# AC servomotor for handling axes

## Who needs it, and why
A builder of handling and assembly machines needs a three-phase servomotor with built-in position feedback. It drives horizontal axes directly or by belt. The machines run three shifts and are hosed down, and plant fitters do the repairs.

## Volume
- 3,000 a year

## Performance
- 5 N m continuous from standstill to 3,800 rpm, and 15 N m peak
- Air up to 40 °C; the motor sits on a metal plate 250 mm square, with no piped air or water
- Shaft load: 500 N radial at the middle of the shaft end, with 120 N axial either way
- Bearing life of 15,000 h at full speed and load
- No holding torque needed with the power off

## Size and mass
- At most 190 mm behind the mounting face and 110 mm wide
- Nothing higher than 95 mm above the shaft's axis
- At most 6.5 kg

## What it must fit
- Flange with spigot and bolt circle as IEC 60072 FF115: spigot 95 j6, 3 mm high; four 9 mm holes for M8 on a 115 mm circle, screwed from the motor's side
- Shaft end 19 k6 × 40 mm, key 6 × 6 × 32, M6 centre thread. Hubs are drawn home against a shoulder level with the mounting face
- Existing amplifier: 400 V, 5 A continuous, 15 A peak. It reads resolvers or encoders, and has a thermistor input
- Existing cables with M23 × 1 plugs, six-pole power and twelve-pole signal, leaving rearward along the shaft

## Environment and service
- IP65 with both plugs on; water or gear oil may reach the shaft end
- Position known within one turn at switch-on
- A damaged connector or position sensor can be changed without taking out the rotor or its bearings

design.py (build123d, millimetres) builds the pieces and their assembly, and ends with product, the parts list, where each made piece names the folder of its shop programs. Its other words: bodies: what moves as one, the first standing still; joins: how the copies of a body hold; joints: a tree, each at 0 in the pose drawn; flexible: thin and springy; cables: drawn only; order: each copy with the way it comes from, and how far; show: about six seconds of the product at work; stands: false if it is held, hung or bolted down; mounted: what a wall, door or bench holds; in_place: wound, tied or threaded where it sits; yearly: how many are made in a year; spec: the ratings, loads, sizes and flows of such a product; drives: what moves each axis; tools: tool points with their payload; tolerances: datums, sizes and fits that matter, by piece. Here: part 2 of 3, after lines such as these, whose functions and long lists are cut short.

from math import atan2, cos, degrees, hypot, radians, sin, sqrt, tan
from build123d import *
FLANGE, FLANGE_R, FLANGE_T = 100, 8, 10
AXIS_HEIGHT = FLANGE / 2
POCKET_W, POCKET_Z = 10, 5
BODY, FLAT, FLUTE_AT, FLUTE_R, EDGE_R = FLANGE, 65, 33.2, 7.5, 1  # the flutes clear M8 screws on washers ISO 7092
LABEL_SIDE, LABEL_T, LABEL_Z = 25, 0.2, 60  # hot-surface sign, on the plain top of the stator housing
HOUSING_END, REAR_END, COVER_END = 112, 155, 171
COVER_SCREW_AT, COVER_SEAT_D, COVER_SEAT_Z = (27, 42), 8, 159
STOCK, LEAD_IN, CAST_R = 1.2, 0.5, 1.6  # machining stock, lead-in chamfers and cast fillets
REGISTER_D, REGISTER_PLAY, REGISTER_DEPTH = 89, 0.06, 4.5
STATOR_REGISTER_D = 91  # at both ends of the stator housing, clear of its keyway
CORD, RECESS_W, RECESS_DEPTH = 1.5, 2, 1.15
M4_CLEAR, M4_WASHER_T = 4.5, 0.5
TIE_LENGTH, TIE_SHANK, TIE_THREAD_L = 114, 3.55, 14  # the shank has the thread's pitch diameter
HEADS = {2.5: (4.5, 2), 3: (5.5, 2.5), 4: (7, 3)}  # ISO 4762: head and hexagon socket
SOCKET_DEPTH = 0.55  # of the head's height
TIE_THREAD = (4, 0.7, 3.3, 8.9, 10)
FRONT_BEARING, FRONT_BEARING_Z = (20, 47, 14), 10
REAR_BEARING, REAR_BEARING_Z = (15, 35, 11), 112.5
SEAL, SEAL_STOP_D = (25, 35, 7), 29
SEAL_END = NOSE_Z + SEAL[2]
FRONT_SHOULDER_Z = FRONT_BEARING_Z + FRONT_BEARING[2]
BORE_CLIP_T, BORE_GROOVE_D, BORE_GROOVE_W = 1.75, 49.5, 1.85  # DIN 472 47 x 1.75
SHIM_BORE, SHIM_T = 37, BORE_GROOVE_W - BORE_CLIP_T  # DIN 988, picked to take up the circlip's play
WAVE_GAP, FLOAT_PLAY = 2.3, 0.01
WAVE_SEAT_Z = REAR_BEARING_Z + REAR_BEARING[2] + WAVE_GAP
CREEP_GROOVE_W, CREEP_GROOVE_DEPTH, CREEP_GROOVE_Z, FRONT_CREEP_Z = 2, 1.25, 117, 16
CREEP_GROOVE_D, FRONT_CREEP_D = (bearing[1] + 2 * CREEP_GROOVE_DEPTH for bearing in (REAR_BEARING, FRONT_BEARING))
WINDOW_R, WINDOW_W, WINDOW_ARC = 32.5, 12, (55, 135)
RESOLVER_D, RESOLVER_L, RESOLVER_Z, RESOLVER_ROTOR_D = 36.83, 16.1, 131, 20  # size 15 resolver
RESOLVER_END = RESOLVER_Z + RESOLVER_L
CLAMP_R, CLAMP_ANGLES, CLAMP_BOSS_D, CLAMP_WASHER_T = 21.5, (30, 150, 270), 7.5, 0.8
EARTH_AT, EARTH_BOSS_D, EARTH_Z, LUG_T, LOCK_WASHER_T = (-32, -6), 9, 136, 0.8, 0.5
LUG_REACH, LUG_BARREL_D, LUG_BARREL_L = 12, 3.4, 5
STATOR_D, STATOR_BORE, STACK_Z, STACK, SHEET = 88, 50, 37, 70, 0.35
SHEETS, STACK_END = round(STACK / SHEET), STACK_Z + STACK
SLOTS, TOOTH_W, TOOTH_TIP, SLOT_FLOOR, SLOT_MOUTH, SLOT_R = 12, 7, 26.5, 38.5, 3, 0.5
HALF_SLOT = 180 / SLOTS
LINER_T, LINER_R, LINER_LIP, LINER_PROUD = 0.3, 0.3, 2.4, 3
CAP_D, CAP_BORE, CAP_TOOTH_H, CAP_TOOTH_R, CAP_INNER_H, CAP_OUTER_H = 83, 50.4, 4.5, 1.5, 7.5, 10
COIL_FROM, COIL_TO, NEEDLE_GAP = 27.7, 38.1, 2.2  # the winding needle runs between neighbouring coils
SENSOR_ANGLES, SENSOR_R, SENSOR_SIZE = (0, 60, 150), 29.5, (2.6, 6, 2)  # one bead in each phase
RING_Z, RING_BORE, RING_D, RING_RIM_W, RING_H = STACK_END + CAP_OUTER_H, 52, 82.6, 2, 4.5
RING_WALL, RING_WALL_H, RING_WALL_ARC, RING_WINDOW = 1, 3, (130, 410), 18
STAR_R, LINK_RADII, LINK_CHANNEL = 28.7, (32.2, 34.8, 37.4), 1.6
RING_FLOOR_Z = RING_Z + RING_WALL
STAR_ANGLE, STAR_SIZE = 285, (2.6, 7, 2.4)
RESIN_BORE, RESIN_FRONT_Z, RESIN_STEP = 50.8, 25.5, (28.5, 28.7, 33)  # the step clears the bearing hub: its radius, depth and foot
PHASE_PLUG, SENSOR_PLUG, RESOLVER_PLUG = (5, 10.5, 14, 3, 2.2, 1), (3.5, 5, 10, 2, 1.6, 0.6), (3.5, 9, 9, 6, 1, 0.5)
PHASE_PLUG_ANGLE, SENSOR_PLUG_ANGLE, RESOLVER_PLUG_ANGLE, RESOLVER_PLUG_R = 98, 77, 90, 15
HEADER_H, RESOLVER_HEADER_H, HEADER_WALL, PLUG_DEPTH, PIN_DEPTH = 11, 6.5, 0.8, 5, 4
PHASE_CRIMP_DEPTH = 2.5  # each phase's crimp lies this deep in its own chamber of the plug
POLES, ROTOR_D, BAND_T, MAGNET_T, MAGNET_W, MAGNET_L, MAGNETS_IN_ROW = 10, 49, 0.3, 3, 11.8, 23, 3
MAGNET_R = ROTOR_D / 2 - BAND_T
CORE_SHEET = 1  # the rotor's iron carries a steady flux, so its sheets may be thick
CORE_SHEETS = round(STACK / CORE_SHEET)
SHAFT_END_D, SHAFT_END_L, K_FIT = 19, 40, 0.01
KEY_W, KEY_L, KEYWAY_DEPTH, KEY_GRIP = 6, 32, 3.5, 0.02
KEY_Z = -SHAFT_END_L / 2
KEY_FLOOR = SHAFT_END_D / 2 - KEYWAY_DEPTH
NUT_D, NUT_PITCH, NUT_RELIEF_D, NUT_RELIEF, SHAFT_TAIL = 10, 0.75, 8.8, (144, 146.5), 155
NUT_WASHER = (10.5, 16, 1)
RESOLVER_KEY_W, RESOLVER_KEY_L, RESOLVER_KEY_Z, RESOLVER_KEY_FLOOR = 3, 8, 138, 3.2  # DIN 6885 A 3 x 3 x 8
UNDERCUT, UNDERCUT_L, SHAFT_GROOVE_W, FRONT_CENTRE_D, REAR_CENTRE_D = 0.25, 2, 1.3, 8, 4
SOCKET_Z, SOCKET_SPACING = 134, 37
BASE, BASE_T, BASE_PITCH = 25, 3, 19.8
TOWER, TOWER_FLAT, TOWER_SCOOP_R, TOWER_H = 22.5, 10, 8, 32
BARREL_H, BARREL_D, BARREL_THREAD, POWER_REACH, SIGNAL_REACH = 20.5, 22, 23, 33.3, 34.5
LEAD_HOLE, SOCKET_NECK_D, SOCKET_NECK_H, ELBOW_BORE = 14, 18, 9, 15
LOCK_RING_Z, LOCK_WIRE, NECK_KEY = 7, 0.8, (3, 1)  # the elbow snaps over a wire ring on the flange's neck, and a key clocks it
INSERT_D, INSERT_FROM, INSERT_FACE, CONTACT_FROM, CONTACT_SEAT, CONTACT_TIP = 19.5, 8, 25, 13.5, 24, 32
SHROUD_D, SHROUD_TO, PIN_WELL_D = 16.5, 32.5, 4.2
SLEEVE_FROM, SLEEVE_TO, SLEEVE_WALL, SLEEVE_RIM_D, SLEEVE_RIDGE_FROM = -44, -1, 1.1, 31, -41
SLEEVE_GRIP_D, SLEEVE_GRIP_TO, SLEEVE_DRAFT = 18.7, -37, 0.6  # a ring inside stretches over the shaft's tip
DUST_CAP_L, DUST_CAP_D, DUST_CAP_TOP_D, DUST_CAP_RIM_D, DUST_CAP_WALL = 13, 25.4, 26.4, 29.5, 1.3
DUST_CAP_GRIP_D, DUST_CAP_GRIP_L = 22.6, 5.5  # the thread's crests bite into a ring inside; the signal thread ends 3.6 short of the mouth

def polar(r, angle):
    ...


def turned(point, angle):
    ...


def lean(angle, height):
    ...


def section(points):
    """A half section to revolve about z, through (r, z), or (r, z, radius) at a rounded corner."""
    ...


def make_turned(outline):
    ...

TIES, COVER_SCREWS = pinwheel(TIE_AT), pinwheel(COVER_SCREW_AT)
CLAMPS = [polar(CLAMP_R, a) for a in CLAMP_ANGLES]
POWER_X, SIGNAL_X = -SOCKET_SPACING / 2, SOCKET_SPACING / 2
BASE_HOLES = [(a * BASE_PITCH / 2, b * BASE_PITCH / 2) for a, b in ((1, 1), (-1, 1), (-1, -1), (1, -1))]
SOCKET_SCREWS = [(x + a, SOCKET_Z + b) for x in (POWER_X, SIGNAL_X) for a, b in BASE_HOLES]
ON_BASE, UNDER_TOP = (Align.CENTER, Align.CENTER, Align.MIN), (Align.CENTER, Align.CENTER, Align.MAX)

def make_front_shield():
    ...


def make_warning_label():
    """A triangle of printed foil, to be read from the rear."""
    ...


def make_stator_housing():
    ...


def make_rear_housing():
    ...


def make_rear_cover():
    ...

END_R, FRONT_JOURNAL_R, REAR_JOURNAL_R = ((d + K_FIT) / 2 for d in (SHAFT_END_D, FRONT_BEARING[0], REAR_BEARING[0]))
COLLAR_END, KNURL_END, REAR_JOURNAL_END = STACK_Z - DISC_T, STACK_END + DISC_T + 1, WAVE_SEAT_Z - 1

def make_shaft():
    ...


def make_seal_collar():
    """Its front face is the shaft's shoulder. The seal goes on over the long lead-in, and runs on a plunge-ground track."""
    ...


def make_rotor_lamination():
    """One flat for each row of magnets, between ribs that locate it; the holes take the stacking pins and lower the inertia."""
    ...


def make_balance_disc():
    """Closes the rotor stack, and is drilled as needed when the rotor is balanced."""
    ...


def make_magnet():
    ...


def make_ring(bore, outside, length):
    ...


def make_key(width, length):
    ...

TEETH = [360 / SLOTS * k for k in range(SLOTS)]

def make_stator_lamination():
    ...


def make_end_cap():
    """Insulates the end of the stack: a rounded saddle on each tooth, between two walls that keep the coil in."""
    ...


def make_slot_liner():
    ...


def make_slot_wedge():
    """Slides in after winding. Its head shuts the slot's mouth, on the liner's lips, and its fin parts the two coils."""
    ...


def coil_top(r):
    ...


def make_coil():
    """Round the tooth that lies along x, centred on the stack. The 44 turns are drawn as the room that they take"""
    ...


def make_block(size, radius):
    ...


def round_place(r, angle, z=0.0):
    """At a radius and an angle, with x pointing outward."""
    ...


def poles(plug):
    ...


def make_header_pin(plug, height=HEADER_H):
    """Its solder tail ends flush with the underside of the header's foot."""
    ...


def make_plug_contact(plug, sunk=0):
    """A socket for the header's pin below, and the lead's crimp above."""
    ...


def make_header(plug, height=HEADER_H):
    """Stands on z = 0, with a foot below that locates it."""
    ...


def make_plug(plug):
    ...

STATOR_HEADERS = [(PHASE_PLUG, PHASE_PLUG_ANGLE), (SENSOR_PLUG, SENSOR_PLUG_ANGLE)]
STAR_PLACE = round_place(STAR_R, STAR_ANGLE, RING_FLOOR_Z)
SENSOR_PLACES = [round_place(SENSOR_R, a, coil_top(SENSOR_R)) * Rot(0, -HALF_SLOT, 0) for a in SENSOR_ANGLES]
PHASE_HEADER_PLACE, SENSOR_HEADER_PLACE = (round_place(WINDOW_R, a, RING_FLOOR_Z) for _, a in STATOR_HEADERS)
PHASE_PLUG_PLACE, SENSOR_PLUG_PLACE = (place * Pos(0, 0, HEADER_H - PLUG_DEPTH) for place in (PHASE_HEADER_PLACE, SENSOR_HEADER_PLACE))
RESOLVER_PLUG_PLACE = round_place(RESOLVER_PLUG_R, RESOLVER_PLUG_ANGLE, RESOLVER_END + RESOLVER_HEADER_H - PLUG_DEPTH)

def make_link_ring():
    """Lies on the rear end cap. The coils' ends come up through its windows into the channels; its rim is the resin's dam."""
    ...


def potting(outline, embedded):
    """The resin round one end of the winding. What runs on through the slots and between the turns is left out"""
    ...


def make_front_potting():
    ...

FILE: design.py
def make_rear_potting():
    bore, in_cap, base, level = RESIN_BORE / 2, CAP_D / 2 - 1, STACK_END + LINER_PROUD, RING_Z + RING_H
    headers = [round_place(WINDOW_R, angle, RING_Z) * Box(plug[0] + 2 * HEADER_WALL, plug[1] + 2 * HEADER_WALL, HEADER_H, align=ON_BASE,
                                                          mode=Mode.PRIVATE) for plug, angle in STATOR_HEADERS]
    return potting([(bore, base), (in_cap, base), (in_cap, level), (bore, level)],
                   [Pos(0, 0, STACK_END) * make_end_cap(), Pos(0, 0, RING_Z) * make_link_ring(), STAR_PLACE * make_block(STAR_SIZE, 1),
                    *(place * make_block(SENSOR_SIZE, 1) for place in SENSOR_PLACES), *headers])


# ---------------------------------------------------------------- bearings, seals, resolver

def race_radius(bearing):
    return bearing[0] / 2 + 0.16 * (bearing[1] - bearing[0])


def make_inner_ring(bearing):
    with BuildPart() as ring:
        add(make_ring(bearing[0], 2 * race_radius(bearing), bearing[2]))
        chamfer(ring.edges().filter_by(GeomType.CIRCLE).group_by(SortBy.RADIUS)[0], 0.5)
    return ring.part


def make_outer_ring(bearing):
    """With the balls and both shields."""
    bore, outside, width = bearing
    r0, r2 = race_radius(bearing) + 0.25, outside / 2
    r1 = r2 - 0.16 * (outside - bore)
    with BuildPart() as ring:
        revolve(section([(r0, 0.3), (r1, 0.3), (r1, 0), (r2 - 0.5, 0), (r2, 0.5), (r2, width - 0.5), (r2 - 0.5, width), (r1, width),
                         (r1, width - 0.3), (r0, width - 0.3)]), Axis.Z)
    return ring.part


def make_bore_circlip():
    """As it sits in its groove."""
    r, width, lug = BORE_GROOVE_D / 2, 4.4, 6.4
    with BuildPart() as clip:
        with BuildSketch():
            Circle(r)
            with Locations((0, width / 5)):
                Circle(r - width * 0.8, mode=Mode.SUBTRACT)
            eyes = [polar(r - lug * 0.55, 90 + side * degrees(lug * 0.75 / (r - lug * 0.55))) for side in (-1, 1)]
            with Locations(eyes):
                Circle(lug * 0.45)
                Circle(lug * 0.22, mode=Mode.SUBTRACT)
            Rectangle(lug * 0.8, BORE_GROOVE_D, align=(Align.CENTER, Align.MIN), mode=Mode.SUBTRACT)
        extrude(amount=BORE_CLIP_T)
    return clip.part


def make_wave_spring():
    """Three waves, drawn 0.15 into the bearing and into the seat, which it presses apart. Its two nested turns are drawn as one"""
    inner, outer, thickness, squeeze = 13.9, 17.3, 2 * 0.46, 0.15
    swing = (WAVE_GAP - thickness) / 2 + squeeze

    def wave(r, lift):
        return Edge.make_spline([(*polar(r, a), WAVE_GAP / 2 + lift + swing * cos(radians(3 * a))) for a in range(0, 360, 10)], periodic=True)

    rims = [wave(r, lift * thickness / 2) for r, lift in ((inner, -1), (outer, -1), (outer, 1), (inner, 1))]
    with BuildPart() as spring:
        add(Solid(Shell([Face.make_surface_from_curves(a, b) for a, b in zip(rims, rims[1:] + rims[:1])])))
    return spring.part


def make_shaft_seal():
    """Its back lies on z = 0. Both lips are drawn into the collar, with the grease between them, and the rubber rim 0.1 into its seat."""
    lip, rim, width = SEAL[0] / 2, SEAL[1] / 2, SEAL[2]
    with BuildPart() as seal:
        revolve(section([(lip - 0.1, 0.3), (lip + 1, 0), (rim - 0.4, 0), (rim + 0.1, 1), (rim + 0.1, width - 0.5), (rim - 0.2, width),
                         (rim - 1.4, width), (rim - 1.4, 1.8), (lip + 1.9, 1.8), (lip + 1.9, 3.4), (lip + 2.4, 4), (lip + 2.4, 5.8),
                         (lip + 0.8, 5.8), (lip - 0.2, 4.7), (lip + 0.9, 2.6), (lip + 0.9, 1.2), (lip - 0.1, 0.6)]), Axis.Z)
    return seal.part


def make_o_ring(bore, cord):
    with BuildPart() as ring:
        Torus((bore + cord) / 2, cord / 2)
    return ring.part


def make_resolver_stator():
    r, bore = RESOLVER_D / 2, RESOLVER_ROTOR_D / 2 + 0.3
    with BuildPart() as stator:
        revolve(section([(bore, 1), (r - 2.5, 1), (r - 2.5, 0), (r - 0.3, 0), (r, 0.3), (r, 11.5), (r - 1, 11.5), (r - 1, 13.5), (r, 13.5),
                         (r, RESOLVER_L), (bore + 2, RESOLVER_L), (bore + 2, RESOLVER_L - 1), (bore, RESOLVER_L - 1)]), Axis.Z)
        with Locations(round_place(RESOLVER_PLUG_R, RESOLVER_PLUG_ANGLE, RESOLVER_L)):
            add(make_header(RESOLVER_PLUG, RESOLVER_HEADER_H))
            with Locations(poles(RESOLVER_PLUG)):
                add(make_header_pin(RESOLVER_PLUG, RESOLVER_HEADER_H))
    return stator.part


def make_resolver_rotor():
    r, bore = RESOLVER_ROTOR_D / 2, NUT_D / 2
    with BuildPart() as rotor:
        revolve(section([(bore + 0.3, 0), (r - 3, 0), (r - 3, 1), (r, 1), (r, 8), (r - 1.5, 8), (r - 1.5, 10), (r, 10), (r, RESOLVER_L - 1),
                         (r - 2, RESOLVER_L - 1), (r - 2, RESOLVER_L), (bore, RESOLVER_L), (bore, 0.3)]), Axis.Z)
        Box(RESOLVER_KEY_W + KEY_GRIP, RESOLVER_KEY_FLOOR + RESOLVER_KEY_W + 0.2, RESOLVER_L, align=(Align.CENTER, Align.MIN, Align.MIN),
            mode=Mode.SUBTRACT)
    return rotor.part


# ---------------------------------------------------------------- fasteners

def make_cap_screw(d, length):
    head, key = HEADS[d]
    with BuildPart() as screw:
        revolve(section([(0, -length), (0.38 * d, -length), (d / 2, 0.12 * d - length), (d / 2, 0), (head / 2, 0), (head / 2, 0.9 * d),
                         (0.45 * head, d), (0, d)]), Axis.Z)
        with BuildSketch(Plane.XY.offset(d)):
            RegularPolygon(key / 2, 6, major_radius=False)
        extrude(amount=-SOCKET_DEPTH * d, mode=Mode.SUBTRACT)
    return screw.part


def tie_bolt_head():
    d, shank = TIE_THREAD[0], TIE_SHANK / 2
    r = HEADS[d][0] / 2
    return [(shank, -0.2), (shank + 0.2, 0), (r - 0.2, 0), (r, 0.2), (r, d - 0.4), (r - 0.4, d), (0, d)]


def make_tie_bolt():
    """M4, with the head of ISO 4762."""
    d, shank, thread_end = TIE_THREAD[0], TIE_SHANK / 2, TIE_THREAD_L - TIE_LENGTH
    with BuildPart() as bolt:
        revolve(section([(0, -TIE_LENGTH), (shank - 0.3, -TIE_LENGTH), (d / 2, 0.5 - TIE_LENGTH), (d / 2, thread_end), (shank, thread_end),
                         *tie_bolt_head()]), Axis.Z)
        with BuildSketch(Plane.XY.offset(d)):
            RegularPolygon(HEADS[d][1] / 2, 6, major_radius=False)
        extrude(amount=-SOCKET_DEPTH * d, mode=Mode.SUBTRACT)
    return bolt.part


def make_shaft_nut():
    with BuildPart() as nut:
        with BuildSketch():
            RegularPolygon(8, 6, major_radius=False)
        extrude(amount=5)
        revolve(section([(NUT_D / 2, 0), (8, 0), (9.3, 1), (9.3, 4), (8, 5), (NUT_D / 2, 5)]), Axis.Z, mode=Mode.INTERSECT)
    return nut.part


def make_earth_lug():
    with BuildPart() as lug:
        with BuildSketch():
            Circle(4)
            Rectangle(LUG_BARREL_D, LUG_REACH - 4, align=(Align.CENTER, Align.MIN))
            Circle(2.15, mode=Mode.SUBTRACT)
        extrude(amount=LUG_T)
        with BuildSketch(Plane.XZ.offset(-LUG_REACH)):
            with Locations((0, LUG_BARREL_D / 2 + 0.2)):
                Circle(LUG_BARREL_D / 2 - 0.1)
        extrude(amount=LUG_BARREL_L)
    return lug.part


# ---------------------------------------------------------------- connectors: z up from the pad, the barrel along x

POWER_PINS = [polar(5.2, 60 * k) for k in range(6)]
SIGNAL_PINS = [polar(6, 90 + 40 * k) for k in range(9)] + [polar(2.3, 90 + 120 * k) for k in range(3)]
POWER_CONTACT, SIGNAL_CONTACT = (3, 2), (1.8, 1)  # body and pin
BARREL = Plane((0, 0, BARREL_H), x_dir=(0, 1, 0), z_dir=(1, 0, 0))
BASE_RING, NECK_RING, NECK_RING_H = (16, CORD), (16.5, 1), 4.8
LOCK_GROOVE_W = LOCK_WIRE + 0.05


def make_connector_flange():
    with BuildPart() as flange:
        with BuildSketch():
            RectangleRounded(BASE, BASE, (BASE - BASE_PITCH) / 2)
            with Locations(BASE_HOLES):
                Circle(1.35, mode=Mode.SUBTRACT)
        extrude(amount=BASE_T)
        Cylinder(SOCKET_NECK_D / 2, SOCKET_NECK_H, align=ON_BASE)
        chamfer(flange.edges().sort_by(Axis.Z)[-1], LEAD_IN)
        Hole(LEAD_HOLE / 2)
        add(make_ring(BASE_RING[0], BASE_RING[0] + 4.2, RECESS_DEPTH), mode=Mode.SUBTRACT)
        with Locations((0, 0, NECK_RING_H - 0.7)):
            add(make_ring(NECK_RING[0], BASE, 1.4), mode=Mode.SUBTRACT)
        with Locations((0, 0, LOCK_RING_Z - LOCK_GROOVE_W / 2)):
            add(make_ring(SOCKET_NECK_D - 2 * LOCK_GROOVE_W, BASE, LOCK_GROOVE_W), mode=Mode.SUBTRACT)
        with Locations((-SOCKET_NECK_D / 2, 0, SOCKET_NECK_H)):
            Box(SOCKET_NECK_D / 2, NECK_KEY[0] + 0.1, NECK_KEY[1] + 0.1, align=UNDER_TOP, mode=Mode.SUBTRACT)
    return flange.part


def make_lock_ring():
    """An open ring of wire. The elbow's lead-in presses it into the neck's groove, and it springs out into the elbow's."""
    with BuildPart() as ring:
        with BuildSketch(Plane.XZ):
            with Locations((SOCKET_NECK_D / 2, 0)):
                Circle(LOCK_WIRE / 2)
        revolve(axis=Axis.Z, revolution_arc=330)
    return ring.part


def make_elbow(reach, collars, thread):
    """collars: (from, to, diameter) along the barrel; thread: (from, to)."""
    with BuildPart() as elbow:
        with BuildSketch(Plane.XY.offset(BASE_T)):
            with BuildLine():
                for a in (0, 90, 180, 270):
                    Line(turned((TOWER / 2, -TOWER_FLAT / 2), a), turned((TOWER / 2, TOWER_FLAT / 2), a))
                    RadiusArc(turned((TOWER / 2, TOWER_FLAT / 2), a), turned((TOWER_FLAT / 2, TOWER / 2), a), TOWER_SCOOP_R)
            make_face()
        extrude(amount=TOWER_H - BASE_T)
        chamfer(elbow.edges().group_by(Axis.Z)[-1], 0.3)
        r, crest = BARREL_D / 2, BARREL_THREAD / 2
        outline = [(0, TOWER_FLAT / 2), (r, TOWER_FLAT / 2)]
        for start, end, d in collars:
            outline += [(r, start), (d / 2, start + 0.3), (d / 2, end - 0.3), (r, end)]
        for turn in range(*thread):
            outline += [(r, turn), (crest, turn + 0.3), (crest, turn + 0.6), (r, turn + 0.9)]
        outline += [(r, reach - 0.4), (r - 0.4, reach), (0, reach)]
        add(BARREL.location * make_turned(outline))
        add(BARREL.location * make_turned([(0, -2), (ELBOW_BORE / 2 - 0.1, -2), (ELBOW_BORE / 2 - 0.1, INSERT_FROM), (INSERT_D / 2, INSERT_FROM),
                                           (INSERT_D / 2, reach - 0.4), (INSERT_D / 2 + 0.4, reach), (0, reach)]), mode=Mode.SUBTRACT)
        neck, groove, low, high = SOCKET_NECK_D / 2, (SOCKET_NECK_D + LOCK_GROOVE_W) / 2, *(LOCK_RING_Z + k * LOCK_GROOVE_W / 2 for k in (-1, 1))
        revolve(section([(0, BASE_T), (neck + LEAD_IN, BASE_T), (neck, BASE_T + 2 * LEAD_IN), (neck, low), (groove, low), (groove, high),
                         (neck, high), (neck, SOCKET_NECK_H), (0, SOCKET_NECK_H)]), Axis.Z, mode=Mode.SUBTRACT)
        with Locations((-neck, 0, SOCKET_NECK_H)):
            Box(2, *NECK_KEY, align=UNDER_TOP)
        Cylinder(ELBOW_BORE / 2, TOWER_H - 3, align=ON_BASE, mode=Mode.SUBTRACT)
        with Locations((INSERT_FROM, 0, BARREL_H + INSERT_D / 2)):  # coding key
            Box(reach - INSERT_FROM - 2, 1.8, 1.6, align=(Align.MIN, Align.CENTER, Align.CENTER))
    return elbow.part


def make_power_elbow():
    return make_elbow(POWER_REACH, [(12, 14, 24), (16, 17.5, 24), (18.5, 20, 24)], (22, 33))


def make_signal_elbow():
    return make_elbow(SIGNAL_REACH, [(13.8, 17.4, 25)], (23, 31))


def make_insert(pins, contact, shrouded=False):
    """Along z, measured as along the barrel. The contacts go in from behind, against the floors of their chambers."""
    with BuildPart() as insert:
        with BuildSketch(Plane.XY.offset(INSERT_FROM)):
            Circle(INSERT_D / 2)
            with Locations(pins):
                Circle(contact[1] / 2, mode=Mode.SUBTRACT)
            with Locations((0, INSERT_D / 2)):
                Rectangle(2, 1.8, mode=Mode.SUBTRACT)
        extrude(amount=INSERT_FACE - INSERT_FROM)
        with Locations([(*p, INSERT_FROM) for p in pins]):
            Cylinder(contact[0] / 2, CONTACT_SEAT - INSERT_FROM, align=ON_BASE, mode=Mode.SUBTRACT)
        if shrouded:
            with BuildSketch(Plane.XY.offset(INSERT_FACE)):
                Circle(SHROUD_D / 2)
                with Locations(pins):
                    Circle(PIN_WELL_D / 2, mode=Mode.SUBTRACT)
            extrude(amount=SHROUD_TO - INSERT_FACE)
    return insert.part


def make_contact(contact):
    body, pin = (d / 2 for d in contact)
    seat, tip = CONTACT_SEAT - CONTACT_FROM, CONTACT_TIP - CONTACT_FROM
    with BuildPart() as part:
        revolve(section([(0, 0), (body, 0), (body, seat), (pin, seat), (pin, tip - 0.7), (pin / 3, tip), (0, tip)]), Axis.Z)
    return part.part


# ---------------------------------------------------------------- shipping sleeve and cap

def make_shaft_sleeve():
    grip, wall, rim = SLEEVE_GRIP_D / 2, SLEEVE_WALL, SLEEVE_RIM_D / 2
    mouth = END_R + lean(SLEEVE_DRAFT, SLEEVE_TO - SLEEVE_GRIP_TO) + 0.05
    tip = mouth + wall - lean(SLEEVE_DRAFT, SLEEVE_TO - SLEEVE_FROM)

    def ridge(grow, start, end, radius):
        """Runs over the key, and narrows toward the closed end."""
        with BuildPart(mode=Mode.PRIVATE) as part:
            for z in (start, end):
                room = grow + 0.1 + lean(SLEEVE_DRAFT, z - SLEEVE_RIDGE_FROM)
                with BuildSketch(Plane.XY.offset(z)):
                    RectangleRounded(KEY_W + 2 * room, KEY_FLOOR + KEY_W + room, radius, align=(Align.CENTER, Align.MIN))
            loft()
            fillet(part.edges().group_by(Axis.Z)[0], radius * 0.9)
        return part.part

    with BuildPart() as sleeve:
        revolve(section([(0, SLEEVE_FROM), (tip, SLEEVE_FROM, 2), (mouth + wall, SLEEVE_TO - wall, 2), (rim - 0.1, SLEEVE_TO - wall),
                         (rim, SLEEVE_TO), (0, SLEEVE_TO)]), Axis.Z)
        add(ridge(wall, SLEEVE_RIDGE_FROM, SLEEVE_TO, 1.5))
        revolve(section([(0, SLEEVE_FROM + wall), (grip - 0.1, SLEEVE_FROM + wall, 1), (grip, -SHAFT_END_L), (grip, SLEEVE_GRIP_TO),
                         (END_R + 0.05, SLEEVE_GRIP_TO + 0.5), (mouth, SLEEVE_TO - 1), (mouth + 1, SLEEVE_TO), (0, SLEEVE_TO)]),
                Axis.Z, mode=Mode.SUBTRACT)
        add(ridge(0, SLEEVE_RIDGE_FROM + wall, SLEEVE_TO, 0.5), mode=Mode.SUBTRACT)
    return sleeve.part


def make_connector_cap():
    """Open at z = 0; it grips the last turns of the M23 thread."""
    floor, grip = DUST_CAP_L - DUST_CAP_WALL, DUST_CAP_GRIP_D / 2
    with BuildPart() as cap:
        revolve(section([(0, floor), (grip, floor), (grip, floor - DUST_CAP_GRIP_L), (BARREL_THREAD / 2 + 0.05, floor - DUST_CAP_GRIP_L - 0.5),
                         (BARREL_THREAD / 2 + 0.2, 0.3), (BARREL_THREAD / 2 + 0.5, 0), (DUST_CAP_D / 2, 0), (DUST_CAP_TOP_D / 2, floor, 0.6),
                         (DUST_CAP_RIM_D / 2, floor), (DUST_CAP_RIM_D / 2 - 0.1, DUST_CAP_L, 0.5), (0, DUST_CAP_L)]), Axis.Z)
    return cap.part


# ---------------------------------------------------------------- places

MOTOR = Plane((0, 0, AXIS_HEIGHT), x_dir=(0, 1, 0), z_dir=(1, 0, 0)).location
PAD_HEIGHT = AXIS_HEIGHT + BODY / 2
POWER, SIGNAL = (Pos(SOCKET_Z, x, PAD_HEIGHT) for x in (POWER_X, SIGNAL_X))
MAGNET_ROWS = [STACK_Z + k * (STACK - MAGNET_L) / (MAGNETS_IN_ROW - 1) for k in range(MAGNETS_IN_ROW)]


def at(z, place=(0, 0), turn=0, flip=False):
    """On or beside the axis, z behind the mounting face; flip turns the piece to face the front."""
    return MOTOR * Pos(*place, z) * Rot(0, 0, turn) * Rot(180 * flip, 0, 0)


def world(x, y, z):
    return Vector(z, x, y + AXIS_HEIGHT)


# ---------------------------------------------------------------- wiring

def wire(d, colour, corners):
    """A wire through corners (x, y, z), each rounded as widely as its neighbours allow."""
    points = [world(*p) for p in corners]
    legs = [b - a for a, b in zip(points, points[1:])]
    room = [leg.length / (1 if k in (0, len(legs) - 1) else 2) for k, leg in enumerate(legs)]
    ways = [leg.normalized() for leg in legs]
    way = [(points[0], ways[0])]
    for k, corner in enumerate(points[1:-1]):
        a, b, angle = ways[k], ways[k + 1], radians(ways[k].get_angle(ways[k + 1]))
        reach = min(room[k], room[k + 1], 4 * d if angle > 1 else 8 * d)
        middle = corner + (b - a).normalized() * reach * tan(angle / 4)
        way += [(corner - a * reach, a), *[(middle, (a + b).normalized())] * (angle > 0.8), (corner + b * reach, b)]
    way.append((points[-1], ways[-1]))
    way = [step for step, before in zip(way, [None, *way]) if before is None or (step[0] - before[0]).length > 0.3]
    return {"d": d, "finish": f"{colour} plastic",
            "through": [["frame", [round(v, 2) for v in p], [round(v, 3) for v in direction]] for p, direction in way]}


def on_coil(r, angle):
    return (*polar(r, angle), coil_top(r) - 0.2)


def round_axis(r, start, end, z):
    steps = max(int(abs(end - start) / 10), 1)
    return [(*polar(r, start + (end - start) * k / steps), z) for k in range(steps + 1)]


def to_contact(x, pin):
    """From under a connector, up its tower and into the back of a contact; the higher the contact, the wider the way."""
    x, z = x + pin[0], SOCKET_Z - pin[1] / 2
    return [(x, 24 - pin[1] / 2, z), (x, BODY / 2 + BARREL_H + pin[1], z), (x, BODY / 2 + BARREL_H + pin[1], SOCKET_Z + CONTACT_FROM)]


def pole_of(place, plug, k, z):
    return tuple((place * Pos(*poles(plug)[k], z)).position)


def pigtail(d, colour, place, plug, k, loop_z, x, pin, sunk=0):
    """From a pole of a plug to a contact, in a loop that is long enough to unplug it."""
    start, onward = pole_of(place, plug, k, plug[2] - sunk), to_contact(x, pin)
    return wire(d, colour, [start, (*start[:2], loop_z), (*onward[0][:2], loop_z), *onward])


def off_coil(r, tooth, way):
    """Up from a coil, through the link ring's window into the channel at radius r; way is 1 toward rising angles."""
    return [on_coil(r, tooth - 4 * way), (*polar(r, tooth + 6 * way), LINK_Z)]


LINK_D, LEAD_D, FINE_D = 1.3, 1.8, 0.9  # sleeved magnet wire, 1 mm2 ETFE wire, 0.14 mm2 ETFE wire
LINK_Z, UNDER_RING = RING_FLOOR_Z + LINK_D / 2, RING_Z - 0.8


def winding():
    """The wires that are cast into the rear potting."""
    # Each phase is two pairs of neighbouring coils, half a turn apart: its colour, and its teeth from the header to the star point.
    # In that order the coils of black and brown are wound + - - +, those of grey - + + -.
    phases = [("black", (90, 60, -90, -120)), ("brown", (120, 150, 300, 330)), ("grey", (180, 210, 360, 390))]
    wires, pair_r = [], COIL_TO - 2
    for r, (colour, (a, b, c, d)) in zip(LINK_RADII, phases):
        way = 1 if b > a else -1
        wires += [wire(LINK_D, colour, [(*polar(pair_r, tooth + way * (HALF_SLOT + k)), coil_top(pair_r) - 1) for k in (-7, 7)]) for tooth in (a, c)]
        wires.append(wire(LINK_D, colour, [*off_coil(r, b, way), *round_axis(r, b + way * HALF_SLOT, c - way * HALF_SLOT, LINK_Z),
                                           *off_coil(r, c, -way)[::-1]]))
    splice_end = lambda out, side: tuple((STAR_PLACE * Pos(out, side * STAR_SIZE[1] / 2, LINK_D / 2)).position)
    for (colour, teeth), out, way in zip(phases, (0, 0.7, -0.7), (1, -1, -1)):
        tooth = STAR_ANGLE - way * (way * (STAR_ANGLE - teeth[3]) % 360)
        wires.append(wire(LINK_D, colour, [*off_coil(STAR_R + out, tooth, way),
                                           *round_axis(STAR_R + out, tooth + way * HALF_SLOT, STAR_ANGLE - way * HALF_SLOT, LINK_Z), splice_end(out, -way)]))
    # the three starts are soldered to the phase header's tails
    u, v, w = (pole_of(PHASE_HEADER_PLACE, PHASE_PLUG, k, -RING_WALL - 0.5) for k in range(3))
    wires += [wire(LINK_D, "black", [on_coil(WINDOW_R, 86), u]),
              wire(LINK_D, "brown", [on_coil(STAR_R, 118), (*polar(STAR_R + 0.5, 106), UNDER_RING), v]),
              wire(LINK_D, "grey", [*off_coil(LINK_RADII[0], 180, -1), *round_axis(LINK_RADII[0], 165, 125, LINK_Z),
                                    (*polar(LINK_RADII[0], 115), UNDER_RING), w])]
    # the three beads in series, from and to the thermistor header
    a, b = (pole_of(SENSOR_HEADER_PLACE, SENSOR_PLUG, k, -RING_WALL - 0.3) for k in range(2))
    (first, second, third), inner = SENSOR_ANGLES, RING_BORE / 2 + 0.3
    bead = lambda angle, side: (*polar(SENSOR_R, angle + 5 * side), coil_top(SENSOR_R) + 1)
    wires += [wire(FINE_D, "blue", [a, (*polar(SENSOR_R + 1, 70), UNDER_RING), bead(second, 1)]),
              wire(FINE_D, "blue", [bead(second, -1), *round_axis(SENSOR_R, second - 15, first + 15, UNDER_RING - 0.5), bead(first, 1)]),
              wire(FINE_D, "blue", [bead(first, -1), *round_axis(inner, first - 20, third + 20 - 360, UNDER_RING - 0.5), bead(third, 1)]),
              wire(FINE_D, "blue", [bead(third, -1), *round_axis(inner, third - 20, 95, UNDER_RING - 0.5), b])]
    return wires

def pigtails():
    """The wires of the two receptacles."""
    *phase_pins, earth = (POWER_PINS[k] for k in (1, 0, 2, 3))
    wires = [pigtail(LEAD_D, colour, PHASE_PLUG_PLACE, PHASE_PLUG, k, 157 - 4 * k, POWER_X, pin, PHASE_CRIMP_DEPTH)
             for k, (colour, pin) in enumerate(zip(("black", "brown", "grey"), phase_pins))]
    lug = (EARTH_AT[0], EARTH_AT[1] + LUG_REACH, EARTH_Z + 2)
    wires.append(wire(LEAD_D, "green", [lug, (lug[0], lug[1] + 7, lug[2]), *to_contact(POWER_X, earth)]))
    # excitation, sine and cosine pairs
    pins = [SIGNAL_PINS[k] for k in (0, 8, 7, 4, 5, 6)]
    wires += [pigtail(FINE_D, colour, RESOLVER_PLUG_PLACE, RESOLVER_PLUG, k, 161 + k % 3, SIGNAL_X, pin)
              for k, (colour, pin) in enumerate(zip(("white", "black", "red", "grey", "yellow", "blue"), pins))]
    return wires + [pigtail(FINE_D, "blue", SENSOR_PLUG_PLACE, SENSOR_PLUG, k, 146 + 2 * k, SIGNAL_X, pin) for k, pin in enumerate(SIGNAL_PINS[3:1:-1])]


if __name__ == "__main__":
    stator_sheet, rotor_sheet, end_cap, liner, coil = (make_stator_lamination(), make_rotor_lamination(), make_end_cap(),
                                                       make_slot_liner(), make_coil())
    wedge, bead, magnet, disc = make_slot_wedge(), make_block(SENSOR_SIZE, 1), make_magnet(), make_balance_disc()
    flange, lock_ring, connector_cap = make_connector_flange(), make_lock_ring(), make_connector_cap()
    stator_ring, base_ring, neck_ring = make_o_ring(STATOR_REGISTER_D, CORD), make_o_ring(*BASE_RING), make_o_ring(*NECK_RING)
    tie_bolt, cover_screw, clamp_screw, socket_screw = make_tie_bolt(), make_cap_screw(4, 10), make_cap_screw(3, 8), make_cap_screw(2.5, 8)
    tie_washer, clamp_washer = make_ring(4.3, 8, M4_WASHER_T), make_ring(3.2, 9, CLAMP_WASHER_T)
    power_contact, signal_contact = make_contact(POWER_CONTACT), make_contact(SIGNAL_CONTACT)
    phase_pin, sensor_pin = make_header_pin(PHASE_PLUG), make_header_pin(SENSOR_PLUG)
    phase_socket = make_plug_contact(PHASE_PLUG, PHASE_CRIMP_DEPTH)
    sensor_socket, resolver_socket = make_plug_contact(SENSOR_PLUG), make_plug_contact(RESOLVER_PLUG)
    assembly = Compound(children=[
        at(0) * make_stator_housing(),  # Stator housing-1
        at(0) * make_front_shield(),  # Front shield-1
        at(0) * make_rear_housing(),  # Rear housing-1
        at(0) * make_rear_cover(),  # Rear cover-1
        at(REAR_END - RECESS_DEPTH / 2) * make_o_ring(REGISTER_D, CORD),  # Body O-ring-1
        *[at(z) * stator_ring for z in (HOUSING_END - RECESS_DEPTH / 2, FLANGE_T + RECESS_DEPTH / 2)],  # Stator O-ring
        *[at(POCKET_Z - M4_WASHER_T, p) * tie_washer for p in TIES],  # Tie washer
        *[at(POCKET_Z - M4_WASHER_T, p, flip=True) * tie_bolt for p in TIES],  # Tie bolt
        *[at(COVER_SEAT_Z, p) * cover_screw for p in COVER_SCREWS],  # Cover screw
        *[at(STACK_Z + SHEET * k) * stator_sheet for k in range(SHEETS)],  # Stator lamination
        at(STACK_Z, flip=True) * end_cap,  # End cap-1
        at(STACK_END) * end_cap,  # End cap-2
        *[at(STACK_Z - LINER_PROUD, turn=a + HALF_SLOT) * liner for a in TEETH],  # Slot liner
        *[at(STACK_Z + STACK / 2, turn=a) * coil for a in TEETH],  # Coil
        *[at(STACK_Z - LINER_PROUD, turn=a + HALF_SLOT) * wedge for a in TEETH],  # Slot wedge
        *[MOTOR * place * bead for place in SENSOR_PLACES],  # Thermistor
        at(RING_Z) * make_link_ring(),  # Link ring-1
        MOTOR * STAR_PLACE * make_block(STAR_SIZE, 1),  # Star splice-1
        MOTOR * PHASE_HEADER_PLACE * make_header(PHASE_PLUG),  # Phase header-1
        MOTOR * SENSOR_HEADER_PLACE * make_header(SENSOR_PLUG),  # Thermistor header-1
        *[MOTOR * PHASE_HEADER_PLACE * Pos(*p) * phase_pin for p in poles(PHASE_PLUG)],  # Phase pin
        *[MOTOR * SENSOR_HEADER_PLACE * Pos(*p) * sensor_pin for p in poles(SENSOR_PLUG)],  # Thermistor pin
        at(0) * make_front_potting(),  # Front potting-1
        at(0) * make_rear_potting(),  # Rear potting-1
        MOTOR * PHASE_PLUG_PLACE * make_plug(PHASE_PLUG),  # Phase plug-1
        MOTOR * SENSOR_PLUG_PLACE * make_plug(SENSOR_PLUG),  # Thermistor plug-1
        MOTOR * RESOLVER_PLUG_PLACE * make_plug(RESOLVER_PLUG),  # Resolver plug-1
        *[MOTOR * PHASE_PLUG_PLACE * Pos(*p) * phase_socket for p in poles(PHASE_PLUG)],  # Phase contact
        *[MOTOR * SENSOR_PLUG_PLACE * Pos(*p) * sensor_socket for p in poles(SENSOR_PLUG)],  # Thermistor contact
        *[MOTOR * RESOLVER_PLUG_PLACE * Pos(*p) * resolver_socket for p in poles(RESOLVER_PLUG)],  # Resolver contact
        at(0) * make_shaft(),  # Shaft-1
        at(0) * make_seal_collar(),  # Seal collar-1
        Pos(KEY_Z, 0, AXIS_HEIGHT + KEY_FLOOR) * make_key(KEY_W, KEY_L),  # Key-1
        Pos(RESOLVER_KEY_Z, 0, AXIS_HEIGHT + RESOLVER_KEY_FLOOR) * make_key(RESOLVER_KEY_W, RESOLVER_KEY_L),  # Resolver key-1
        *[at(z) * disc for z in (COLLAR_END, STACK_END)],  # Balance disc
        *[at(STACK_Z + CORE_SHEET * k) * rotor_sheet for k in range(CORE_SHEETS)],  # Rotor lamination
        *[at(z, turn=360 / POLES * k) * magnet for k in range(0, POLES, 2) for z in MAGNET_ROWS],  # North magnet
        *[at(z, turn=360 / POLES * k) * magnet for k in range(1, POLES, 2) for z in MAGNET_ROWS],  # South magnet
        at(STACK_Z) * make_ring(2 * MAGNET_R, ROTOR_D, STACK),  # Banding-1
        at(FRONT_BEARING_Z) * make_inner_ring(FRONT_BEARING),  # Front bearing inner ring-1
        at(FRONT_BEARING_Z) * make_outer_ring(FRONT_BEARING),  # Front bearing outer ring-1
        at(REAR_BEARING_Z) * make_inner_ring(REAR_BEARING),  # Rear bearing inner ring-1
        at(REAR_BEARING_Z) * make_outer_ring(REAR_BEARING),  # Rear bearing outer ring-1
        at(FRONT_SHOULDER_Z) * make_ring(SHIM_BORE, FRONT_BEARING[1] - 0.1, SHIM_T),  # Bearing shim-1
        at(FRONT_SHOULDER_Z + SHIM_T) * make_bore_circlip(),  # Bore circlip-1
        at(FRONT_CREEP_Z + CREEP_GROOVE_W / 2) * make_o_ring(FRONT_CREEP_D - 2 * CORD, CORD),  # Front bearing O-ring-1
        at(WAVE_SEAT_Z - WAVE_GAP) * make_wave_spring(),  # Wave spring-1
        at(CREEP_GROOVE_Z + CREEP_GROOVE_W / 2) * make_o_ring(CREEP_GROOVE_D - 2 * CORD, CORD),  # Bearing O-ring-1
        at(SEAL_END, flip=True) * make_shaft_seal(),  # Shaft seal-1
        at(RESOLVER_Z) * make_resolver_stator(),  # Resolver stator-1
        at(RESOLVER_Z) * make_resolver_rotor(),  # Resolver rotor-1
        at(RESOLVER_END) * make_ring(*NUT_WASHER),  # Nut lock washer-1
        at(RESOLVER_END + NUT_WASHER[2]) * make_shaft_nut(),  # Shaft nut-1
        *[at(RESOLVER_END, p) * clamp_washer for p in CLAMPS],  # Clamp washer
        *[at(RESOLVER_END + CLAMP_WASHER_T, p) * clamp_screw for p in CLAMPS],  # Clamp screw
        at(EARTH_Z, EARTH_AT) * make_earth_lug(),  # Earth lug-1
        at(EARTH_Z + LUG_T, EARTH_AT) * make_ring(4.3, 8, LOCK_WASHER_T),  # Lock washer-1
        at(EARTH_Z + LUG_T + LOCK_WASHER_T, EARTH_AT) * make_cap_screw(4, 8),  # Earth screw-1
        *[place * Pos(0, 0, RECESS_DEPTH / 2) * base_ring for place in (POWER, SIGNAL)],  # Flange O-ring
        *[place * flange for place in (POWER, SIGNAL)],  # Connector flange
        *[Pos(z, x, PAD_HEIGHT + BASE_T) * socket_screw for x, z in SOCKET_SCREWS],  # Connector screw
        *[place * Pos(0, 0, NECK_RING_H) * neck_ring for place in (POWER, SIGNAL)],  # Elbow O-ring
        *[place * Pos(0, 0, LOCK_RING_Z) * lock_ring for place in (POWER, SIGNAL)],  # Elbow lock ring
        POWER * make_power_elbow(),  # Power elbow-1
        SIGNAL * make_signal_elbow(),  # Signal elbow-1
        POWER * BARREL.location * make_insert(POWER_PINS, POWER_CONTACT, shrouded=True),  # Power insert-1
        SIGNAL * BARREL.location * make_insert(SIGNAL_PINS, SIGNAL_CONTACT),  # Signal insert-1
        *[POWER * BARREL.location * Pos(*p, CONTACT_FROM) * power_contact for p in POWER_PINS],  # Power contact
        *[SIGNAL * BARREL.location * Pos(*p, CONTACT_FROM) * signal_contact for p in SIGNAL_PINS],  # Signal contact
        at(0) * make_shaft_sleeve(),  # Shaft sleeve-1
        *[place * BARREL.location * Pos(0, 0, reach + DUST_CAP_WALL - DUST_CAP_L) * connector_cap
          for place, reach in ((POWER, POWER_REACH), (SIGNAL, SIGNAL_REACH))],  # Connector cap
        Pos(LABEL_Z, 0, PAD_HEIGHT) * make_warning_label(),  # Warning label-1
    ])


def copies(name, count):
    return [f"{name}-{k + 1}" for k in range(count)]


def put(names, way=None, travel=30):
    return {"put": [names] if isinstance(names, str) else names, **({"from": list(way), "travel": travel} if way else {})}


def fit(r, z, size, position=None):
    """The band of a round face."""
    return {"at": [r, 0, z], "size": size, **({"position": position} if position else {})}


def bearing_seat(r, groove_z):
    """The lands on both sides of the seat's O-ring groove."""
    return [fit(r, groove_z + k * CREEP_GROOVE_W, "H6", SEAT_ZONE) for k in (-1, 2)]


def iso_band(under, over):
    """The ISO limits of a ground seat on the shaft, from the size as drawn."""
    return [round(limit - K_FIT, 3) for limit in (under, over)]


JOINT_FACE_R = FLANGE / 2 - 1
SEAT_ZONE, REGISTER_ZONE = 0.02, 0.03  # position to datum B, of a bearing's seat and of a register or spigot
FROM_FRONT, FROM_REAR, FROM_ABOVE = (-1, 0, 0), (1, 0, 0), (0, 0, 1)
STATOR_SHEETS, ROTOR_SHEETS = copies("Stator lamination", SHEETS), copies("Rotor lamination", CORE_SHEETS)
LINERS, COILS, WEDGES = copies("Slot liner", SLOTS), copies("Coil", SLOTS), copies("Slot wedge", SLOTS)
BEADS = copies("Thermistor", len(SENSOR_ANGLES))
HEADERS = {f"{name} header-1": copies(f"{name} pin", plug[3]) for name, plug in (("Phase", PHASE_PLUG), ("Thermistor", SENSOR_PLUG))}
PLUGS = {f"{name} plug-1": copies(f"{name} contact", plug[3])
         for name, plug in (("Phase", PHASE_PLUG), ("Thermistor", SENSOR_PLUG), ("Resolver", RESOLVER_PLUG))}
POLE_MAGNETS = [[f"{('North', 'South')[pole % 2]} magnet-{pole // 2 * MAGNETS_IN_ROW + k + 1}" for k in range(MAGNETS_IN_ROW)]
                for pole in range(POLES)]
POWER_CONTACTS, SIGNAL_CONTACTS = copies("Power contact", len(POWER_PINS)), copies("Signal contact", len(SIGNAL_PINS))
BLACK = "#1c1d22 paint"  # the mounting face, its spigot and all fits are masked, and stay bare metal
RESOLVER = "resolver size 15, two-pole, hollow shaft 10 with keyway, 5 V 4 kHz, ratio 0.5, 6-pole header"
RESIN = "epoxy potting resin, mineral filled, class F, 1 W/m K"

product = {
    "name": "AC servomotor SG-B2.050.038, 5 N m, 3800 rpm",
    "yearly": 3000,
    "pieces": {
        "Front shield": {"folder": "front_shield", "material": "aluminium A356", "finish": BLACK},
        "Stator housing": {"folder": "stator_housing", "material": "aluminium 6063-T6", "finish": BLACK},
        "Rear housing": {"folder": "rear_housing", "material": "aluminium A356", "finish": BLACK,
                         "threads": [{"male": False, "d": 4, "pitch": 0.7, "from": [x, y, HOUSING_END], "to": [x, y, HOUSING_END + TIE_THREAD[3]]}
                                     for x, y in TIES]},
        "Rear cover": {"folder": "rear_cover", "material": "aluminium A356", "finish": BLACK},
        "Shaft": {"folder": "shaft", "material": "steel C45", "finish": "steel"},
        "Seal collar": {"folder": "seal_collar", "material": "bearing steel 100Cr6", "finish": "steel"},
        "Stator lamination": {"folder": "stator_lamination", "material": "electrical steel M270-35A", "finish": "steel"},
        "Rotor lamination": {"folder": "rotor_lamination", "material": "steel DC01", "finish": "steel"},
        "Balance disc": {"folder": "balance_disc", "material": "aluminium 6061-T6", "finish": "aluminium"},
        "Tie bolt": {"folder": "tie_bolt", "material": "bolt steel 23MnB4", "finish": "zinc steel",
                     "threads": [{"male": True, "d": 4, "pitch": 0.7, "from": [0, 0, -TIE_LENGTH], "to": [0, 0, TIE_THREAD_L - TIE_LENGTH]}]},
        "End cap": {"folder": "end_cap", "material": "PPS-GF40", "finish": "#d8d0b8 plastic"},
        "Slot wedge": {"folder": "slot_wedge", "material": "PPS-GF40", "finish": "#d8d0b8 plastic"},
        "Link ring": {"folder": "link_ring", "material": "PPS-GF40", "finish": "#d8d0b8 plastic"},
        # calendered (Nomex 410), good for 220 C
        "Slot liner": {"folder": "slot_liner", "material": "aramid paper", "finish": "white plastic", "flexible": True},
        "Shaft sleeve": {"folder": "shaft_sleeve", "material": "LDPE", "finish": "#d2c40e plastic", "flexible": True},
        "Connector cap": {"folder": "connector_cap", "material": "LDPE", "finish": "#dfe3f0 plastic", "flexible": True},
        "Coil": {"bought": "enamelled copper wire 0.85 mm, class F, 44 turns wound on the tooth", "material": "copper", "finish": "copper", "grams": 41},
        "North magnet": {"bought": "NdFeB N38SH magnet 11.8 x 3 x 23, north outward", "finish": "nickel", "grams": 5.7},
        "South magnet": {"bought": "NdFeB N38SH magnet 11.8 x 3 x 23, south outward", "finish": "nickel", "grams": 5.7},
        "Banding": {"bought": "glass fibre banding tape 0.3, resin impregnated", "finish": "#b9a35c plastic", "grams": 6},
        "Star splice": {"bought": "magnet wire crimp splice 2.5 mm2, sleeved", "material": "copper", "finish": "blue plastic", "grams": 0.3},
        "Thermistor": {"bought": "bead of a PTC triplet 145 C, DIN 44082, sleeved for 4 kV", "finish": "blue plastic", "grams": 0.3},
        "Front potting": {"bought": RESIN, "finish": "#6b2f24 plastic", "grams": 30},
        "Rear potting": {"bought": RESIN, "finish": "#6b2f24 plastic", "grams": 31},
        "Phase header": {"bought": "header, 3 poles, 3.5 mm pitch, 600 V 16 A, keyed, solder tails", "finish": "white plastic", "grams": 1.5},
        "Phase plug": {"bought": "crimp plug, 3 poles, 3.5 mm pitch, 600 V 16 A, keyed and latched", "finish": "white plastic", "grams": 0.8},
        "Thermistor header": {"bought": "header, 2 poles, 2.5 mm pitch, 3 A, keyed, solder tails", "finish": "white plastic", "grams": 0.5},
        "Thermistor plug": {"bought": "crimp plug, 2 poles, 2.5 mm pitch, 3 A, keyed and latched", "finish": "white plastic", "grams": 0.2},
        "Resolver plug": {"bought": "crimp plug, 6 poles, 1.5 mm pitch, 1 A, keyed and latched", "finish": "white plastic", "grams": 0.3},
        # the headers come with their pins in
        "Phase pin": {"bought": "header pin 1 mm, 16 A", "material": "brass C360", "finish": "tin", "grams": 0.07},
        "Thermistor pin": {"bought": "header pin 0.6 mm, 3 A", "material": "brass C360", "finish": "tin", "grams": 0.03},
        "Phase contact": {"bought": "crimp socket contact for a 1 mm pin, 16 A", "material": "phosphor bronze", "finish": "tin", "grams": 0.3},
        "Thermistor contact": {"bought": "crimp socket contact for a 0.6 mm pin, 3 A", "material": "phosphor bronze", "finish": "tin", "grams": 0.1},
        "Resolver contact": {"bought": "crimp socket contact for a 0.5 mm pin, 1 A", "material": "phosphor bronze", "finish": "gold", "grams": 0.04},
        "Resolver key": {"bought": "parallel key DIN 6885 A 3x3x8", "material": "steel C45", "finish": "steel", "grams": 0.5},
        "Key": {"bought": "parallel key DIN 6885 A 6x6x32", "material": "steel C45", "finish": "steel", "grams": 8.6},
        # both bearings have steel shields on both sides (2Z C3), and are filled for life with a polyurea grease good for 150 C
        "Front bearing inner ring": {"bought": "BEARING 6204"},
        "Front bearing outer ring": {"bought": "BEARING 6204"},
        "Rear bearing inner ring": {"bought": "BEARING 6202"},
        "Rear bearing outer ring": {"bought": "BEARING 6202"},
        "Bore circlip": {"bought": "circlip DIN 472 47x1.75", "material": "spring steel", "finish": "blackened steel", "grams": 7, "flexible": True},
        "Bearing shim": {"bought": "shim ring DIN 988 37x47x0.1", "material": "spring steel", "finish": "steel", "grams": 0.5},
        # it outweighs the rated thrust of 120 N and 30 N of drag in the O-ring, so the fixed bearing never leaves its shoulder
        "Wave spring": {"bought": "nested wave spring for a 35 bore, two turns of 34.6 x 27.8 x 0.46, free height 4.3, 190 N at 2.3",
                        "material": "spring steel", "finish": "blackened steel", "grams": 2.4, "flexible": True},
        # its spring side faces out, against water and gear oil
        "Shaft seal": {"bought": "rotary shaft seal DIN 3760 AS 25x35x7 FKM, stainless spring, greased between its lips",
                       "material": "rubber FKM", "finish": "black rubber", "grams": 6},
        "Body O-ring": {"bought": "ORING 89x1.5", "material": "rubber FKM"},
        "Stator O-ring": {"bought": "ORING 91x1.5", "material": "rubber FKM"},
        "Front bearing O-ring": {"bought": "ORING 46.5x1.5", "material": "rubber FKM"},
        "Bearing O-ring": {"bought": "ORING 34.5x1.5", "material": "rubber FKM"},
        "Flange O-ring": {"bought": "ORING 16x1.5", "material": "rubber FKM"},
        "Elbow O-ring": {"bought": "ORING 16.5x1", "material": "rubber FKM"},
        "Resolver stator": {"bought": RESOLVER, "finish": "steel", "grams": 65},
        "Resolver rotor": {"bought": RESOLVER, "finish": "steel", "grams": 25},
        "Shaft nut": {"bought": "ISO4035 M10x0.75"},
        # both lock washers are drawn pressed flat and without their teeth
        "Nut lock washer": {"bought": "ribbed safety washer S 10, 10.5 x 16 x 1", "material": "spring steel", "finish": "blackened steel", "grams": 0.9},
        "Clamp washer": {"bought": "washer ISO 7093 M3, 9 x 0.8", "material": "mild steel S235", "finish": "zinc steel", "grams": 0.35},
        "Clamp screw": {"bought": "ISO4762 M3x8"},
        "Tie washer": {"bought": "washer ISO 7092 M4, 8 x 0.5", "material": "mild steel S235", "finish": "zinc steel", "grams": 0.14},
        "Cover screw": {"bought": "ISO4762 M4x10", "finish": "blackened steel"},
        "Connector screw": {"bought": "ISO4762 M2.5x8", "finish": "blackened steel"},
        "Earth screw": {"bought": "ISO4762 M4x8"},
        "Earth lug": {"bought": "ring terminal DIN 46234 4-1 for earth", "material": "copper", "finish": "tin", "grams": 0.8},
        "Lock washer": {"bought": "serrated lock washer DIN 6798 A 4.3", "material": "spring steel", "finish": "zinc steel", "grams": 0.15},
        "Warning label": {"bought": "hot-surface warning sign ISO 7010 W017, 25 mm, laminated polyester foil, self-adhesive, good for 150 C",
                          "finish": "yellow plastic", "grams": 0.1},
        # each receptacle is bought as a kit: flange, O-rings, lock ring, elbow, insert and loose contacts
        "Connector flange": {"bought": "M23 receptacle mounting flange 25 x 25", "material": "zinc", "finish": BLACK, "grams": 12},
        "Elbow lock ring": {"bought": "wire snap ring 18 x 0.8", "material": "spring steel", "finish": "steel", "grams": 0.2, "flexible": True},
        "Power elbow": {"bought": "M23 angled power receptacle shell, IP67", "material": "zinc", "finish": BLACK, "grams": 70},
        "Signal elbow": {"bought": "M23 angled signal receptacle shell, IP67", "material": "zinc", "finish": BLACK, "grams": 70},
        "Power insert": {"bought": "M23 connector insert, 6 poles, 630 V 28 A, keyed", "material": "PA6-GF30 V0", "finish": "black plastic", "grams": 7},
        "Signal insert": {"bought": "M23 connector insert, 12 poles, 160 V 7 A, keyed", "material": "PA6-GF30 V0", "finish": "black plastic", "grams": 6},
        "Power contact": {"bought": "crimp pin contact 2 mm, 28 A", "material": "brass C360", "finish": "gold", "grams": 1},
        "Signal contact": {"bought": "crimp pin contact 1 mm, 7 A", "material": "brass C360", "finish": "gold", "grams": 0.3},
    },
    "bodies": {
        "frame": ["Stator housing-1"],
        "rotor": ["Shaft-1", "Key-1", "Shaft sleeve-1", *copies("Balance disc", 2), *ROTOR_SHEETS, *sum(POLE_MAGNETS, []), "Banding-1",
                  "Front bearing inner ring-1", "Rear bearing inner ring-1", "Seal collar-1", "Resolver key-1", "Resolver rotor-1",
                  "Nut lock washer-1", "Shaft nut-1"],
    },
    "joins": [
        *[[a, b, "glue"] for a, b in zip(STATOR_SHEETS, STATOR_SHEETS[1:])],  # bonding varnish
        *[[sheet, "Stator housing-1", "press"] for sheet in STATOR_SHEETS[round(UNDERCUT_L / SHEET):-2]],  # shrunk into the hot housing
        *[[coil_name, cap, "tie"] for coil_name in COILS for cap in copies("End cap", 2)],
        # the resin bonds all that it is cast round
        ["End cap-1", STATOR_SHEETS[0], "glue"], ["End cap-2", STATOR_SHEETS[-1], "glue"], ["Link ring-1", "End cap-2", "glue"],
        *[[name, "Front potting-1", "glue"] for name in ("Stator housing-1", "End cap-1", *COILS)],
        *[[name, "Rear potting-1", "glue"] for name in ("End cap-2", "Link ring-1", "Star splice-1", *HEADERS, *COILS)],
        *[[name, liner_name, "glue"] for name, liner_name in zip(WEDGES, LINERS)],
        *[[name, COILS[TEETH.index(angle)], "glue"] for name, angle in zip(BEADS, SENSOR_ANGLES)],
        ["Phase plug-1", "Phase header-1", "snap"], ["Thermistor plug-1", "Thermistor header-1", "snap"],
        ["Resolver plug-1", "Resolver stator-1", "snap"],
        *[[name, "Shaft-1", "press"] for name in (*ROTOR_SHEETS, *copies("Balance disc", 2), "Key-1", "Resolver key-1", "Shaft sleeve-1",
                                                  "Seal collar-1", "Front bearing inner ring-1", "Rear bearing inner ring-1")],
        # each magnet is glued to all the sheets under it, and the banding to all the magnets
        *[[name, ROTOR_SHEETS[(2 * k + 1) * CORE_SHEETS // (2 * MAGNETS_IN_ROW)], "glue"] for row in POLE_MAGNETS for k, name in enumerate(row)],
        *[["Banding-1", row[1], "glue"] for row in POLE_MAGNETS],
        ["Shaft seal-1", "Front shield-1", "press"],
        ["Bearing O-ring-1", "Rear bearing outer ring-1", "press"],  # squeezed by 17%: the ring can't creep round, but still slides
        ["Front bearing O-ring-1", "Front bearing outer ring-1", "press"],
        ["Power elbow-1", "Elbow lock ring-1", "snap"], ["Signal elbow-1", "Elbow lock ring-2", "snap"],
        # as sold, inserts and contacts click in and can be released
        ["Power insert-1", "Power elbow-1", "press"], ["Signal insert-1", "Signal elbow-1", "press"],
        *[[name, shell, "press"] for shell, contacts in {**HEADERS, **PLUGS}.items() for name in contacts],
        *[[name, "Power insert-1", "press"] for name in POWER_CONTACTS],
        *[[name, "Signal insert-1", "press"] for name in SIGNAL_CONTACTS],
        ["Connector cap-1", "Power elbow-1", "press"], ["Connector cap-2", "Signal elbow-1", "press"],
        ["Warning label-1", "Stator housing-1", "glue"],
    ],
    "joints": [{"name": "shaft", "type": "hinge", "on": "frame", "moves": "rotor", "at": [0, 0, AXIS_HEIGHT], "axis": [1, 0, 0]}],
    # 4 coils of 44 turns a phase, hot: 5 N m at the shaft takes 4.6 A, 15 N m 14.8 A. At 3800 rpm the magnets induce 258 V between lines,
    # and peak torque takes 395 V. At 5 N m and 3800 rpm it loses 89 W in the copper, 42 W in the iron and 30 W in seal, bearings and
    # magnets. Case and a 250 mm flange plate shed 2.1 W/K, and the potted winding lies 14 K above the case: it rises 91 K, of the
    # 105 K that class F allows
    "drives": [{"joint": "shaft", "by": [STATOR_SHEETS[SHEETS // 2], "North magnet-2"], "rated": 5, "peak": 15, "speed": 3800 * 6, "brake": False}],
    "tools": [{"on": "Shaft-1", "at": [KEY_Z, 0, AXIS_HEIGHT], "payload_kg": 50}],  # the radial load on the shaft end
    # Motor supply: three phases from the servo amplifier, 400 V, 4.6 A, 14.8 A peak, on power contacts 1 to 3 (28 A), 1 mm2 leads and the
    #   phase plug (16 A) to the star-connected winding. Earth: power contact 4, to the lug on the rear housing. Contacts 5 and 6 are
    #   for the brake version.
    # Resolver supply: 5 V 4 kHz 50 mA from the amplifier; it returns sine and cosine. Six signal contacts, through the resolver plug.
    # Thermistors: the amplifier's temperature input, 2.5 V 1 mA, on two signal contacts, through their plug to three beads in series.
    # The amplifier stands in the cabinet behind its fuses. It trips on short circuit, overload and the thermistor, and its safe
    # torque off cuts the motor on a stop. There is no brake and no fan.
    "cables": winding() + pigtails(),
    # Tie bolts and all screws but the earth screw go in with medium threadlocker, which isn't drawn
    # The tie bolts are tightened to 1.8 N m, cold: the warm housing stretches them further
    "order": [
        *[{"group": f"loaded {shell}", "steps": [put(shell), put(contacts, FROM_REAR)]} for shell, contacts in {**HEADERS, **PLUGS}.items()],
        {"group": "stator", "steps": [
            put(STATOR_SHEETS[0]), *[put(sheet, FROM_REAR, 5) for sheet in STATOR_SHEETS[1:]],
            put("End cap-1", FROM_FRONT), put("End cap-2", FROM_REAR), put(LINERS, FROM_REAR, 90),
            {"put": COILS, "in_place": "wound"}, put(WEDGES, FROM_REAR, 90), put(BEADS, FROM_REAR), put("Link ring-1", FROM_REAR),
            put("Star splice-1", FROM_REAR), *[put(f"@loaded {shell}", FROM_REAR) for shell in HEADERS]]},
        # the core is pressed on from its stacking pins, in a fixture that takes the shaft by its keyway: a pole's edge lies in line with the keys
        {"group": "rotor", "steps": [
            put("Shaft-1"), *[put(name, FROM_REAR, 125) for name in ("Balance disc-1", *ROTOR_SHEETS, "Balance disc-2")],
            *[put(name, (0, *polar(1, 360 / POLES * pole)), 15) for pole, row in enumerate(POLE_MAGNETS) for name in row],
            {"put": ["Banding-1"], "in_place": "wound"},
            put(["Rear bearing inner ring-1", "Rear bearing outer ring-1"], FROM_REAR, 45), put("Resolver key-1", FROM_ABOVE)]},
        {"group": "bearing shield", "steps": [
            put("Front shield-1"), put("Front bearing O-ring-1", FROM_REAR), put(["Front bearing inner ring-1", "Front bearing outer ring-1"], FROM_REAR),
            put("Bearing shim-1", FROM_REAR), put("Bore circlip-1", FROM_REAR)]},

        # The collar lies on the press's tube anvil, and the front bearing's inner ring on the collar, both on the anvil's sprung pilot.
        # A tube ram on the rear bearing's inner ring presses the shaft through both in one stroke: no force passes a bearing's balls
        {"group": "drive end", "steps": [
            put("Seal collar-1"), put("@bearing shield", FROM_REAR), put("@rotor", FROM_REAR, 75),
            put("Shaft seal-1", FROM_FRONT, 55), put("Stator O-ring-2", FROM_REAR, 150)]},
        {"group": "rear end", "steps": [put("Rear housing-1"), put("Wave spring-1", FROM_FRONT), put("Bearing O-ring-1", FROM_FRONT),
                                        put("Stator O-ring-1", FROM_FRONT)]},
        # Each receptacle is wired on the bench: the contacts are crimped to their leads and pushed into the insert, the leads are fed
        # in at the barrel's mouth and out at the elbow's foot, the insert follows them, and the plugs go on their ends
        {"group": "power insert", "steps": [put("Power insert-1"), put(POWER_CONTACTS, FROM_FRONT)]},
        {"group": "signal insert", "steps": [put("Signal insert-1"), put(SIGNAL_CONTACTS, FROM_FRONT)]},
        {"group": "power receptacle", "steps": [put("Power elbow-1"), put("@power insert", FROM_REAR)]},
        {"group": "signal receptacle", "steps": [put("Signal elbow-1"), put("@signal insert", FROM_REAR)]},
        # the stator drops into the hot housing along the keyway, and is potted there under vacuum, round a mandrel
        put("Stator housing-1"), put("@stator", FROM_REAR, 95), {"put": ["Front potting-1", "Rear potting-1"], "in_place": "poured"},
        put("@rear end", FROM_REAR), put("@drive end", FROM_FRONT, 155),
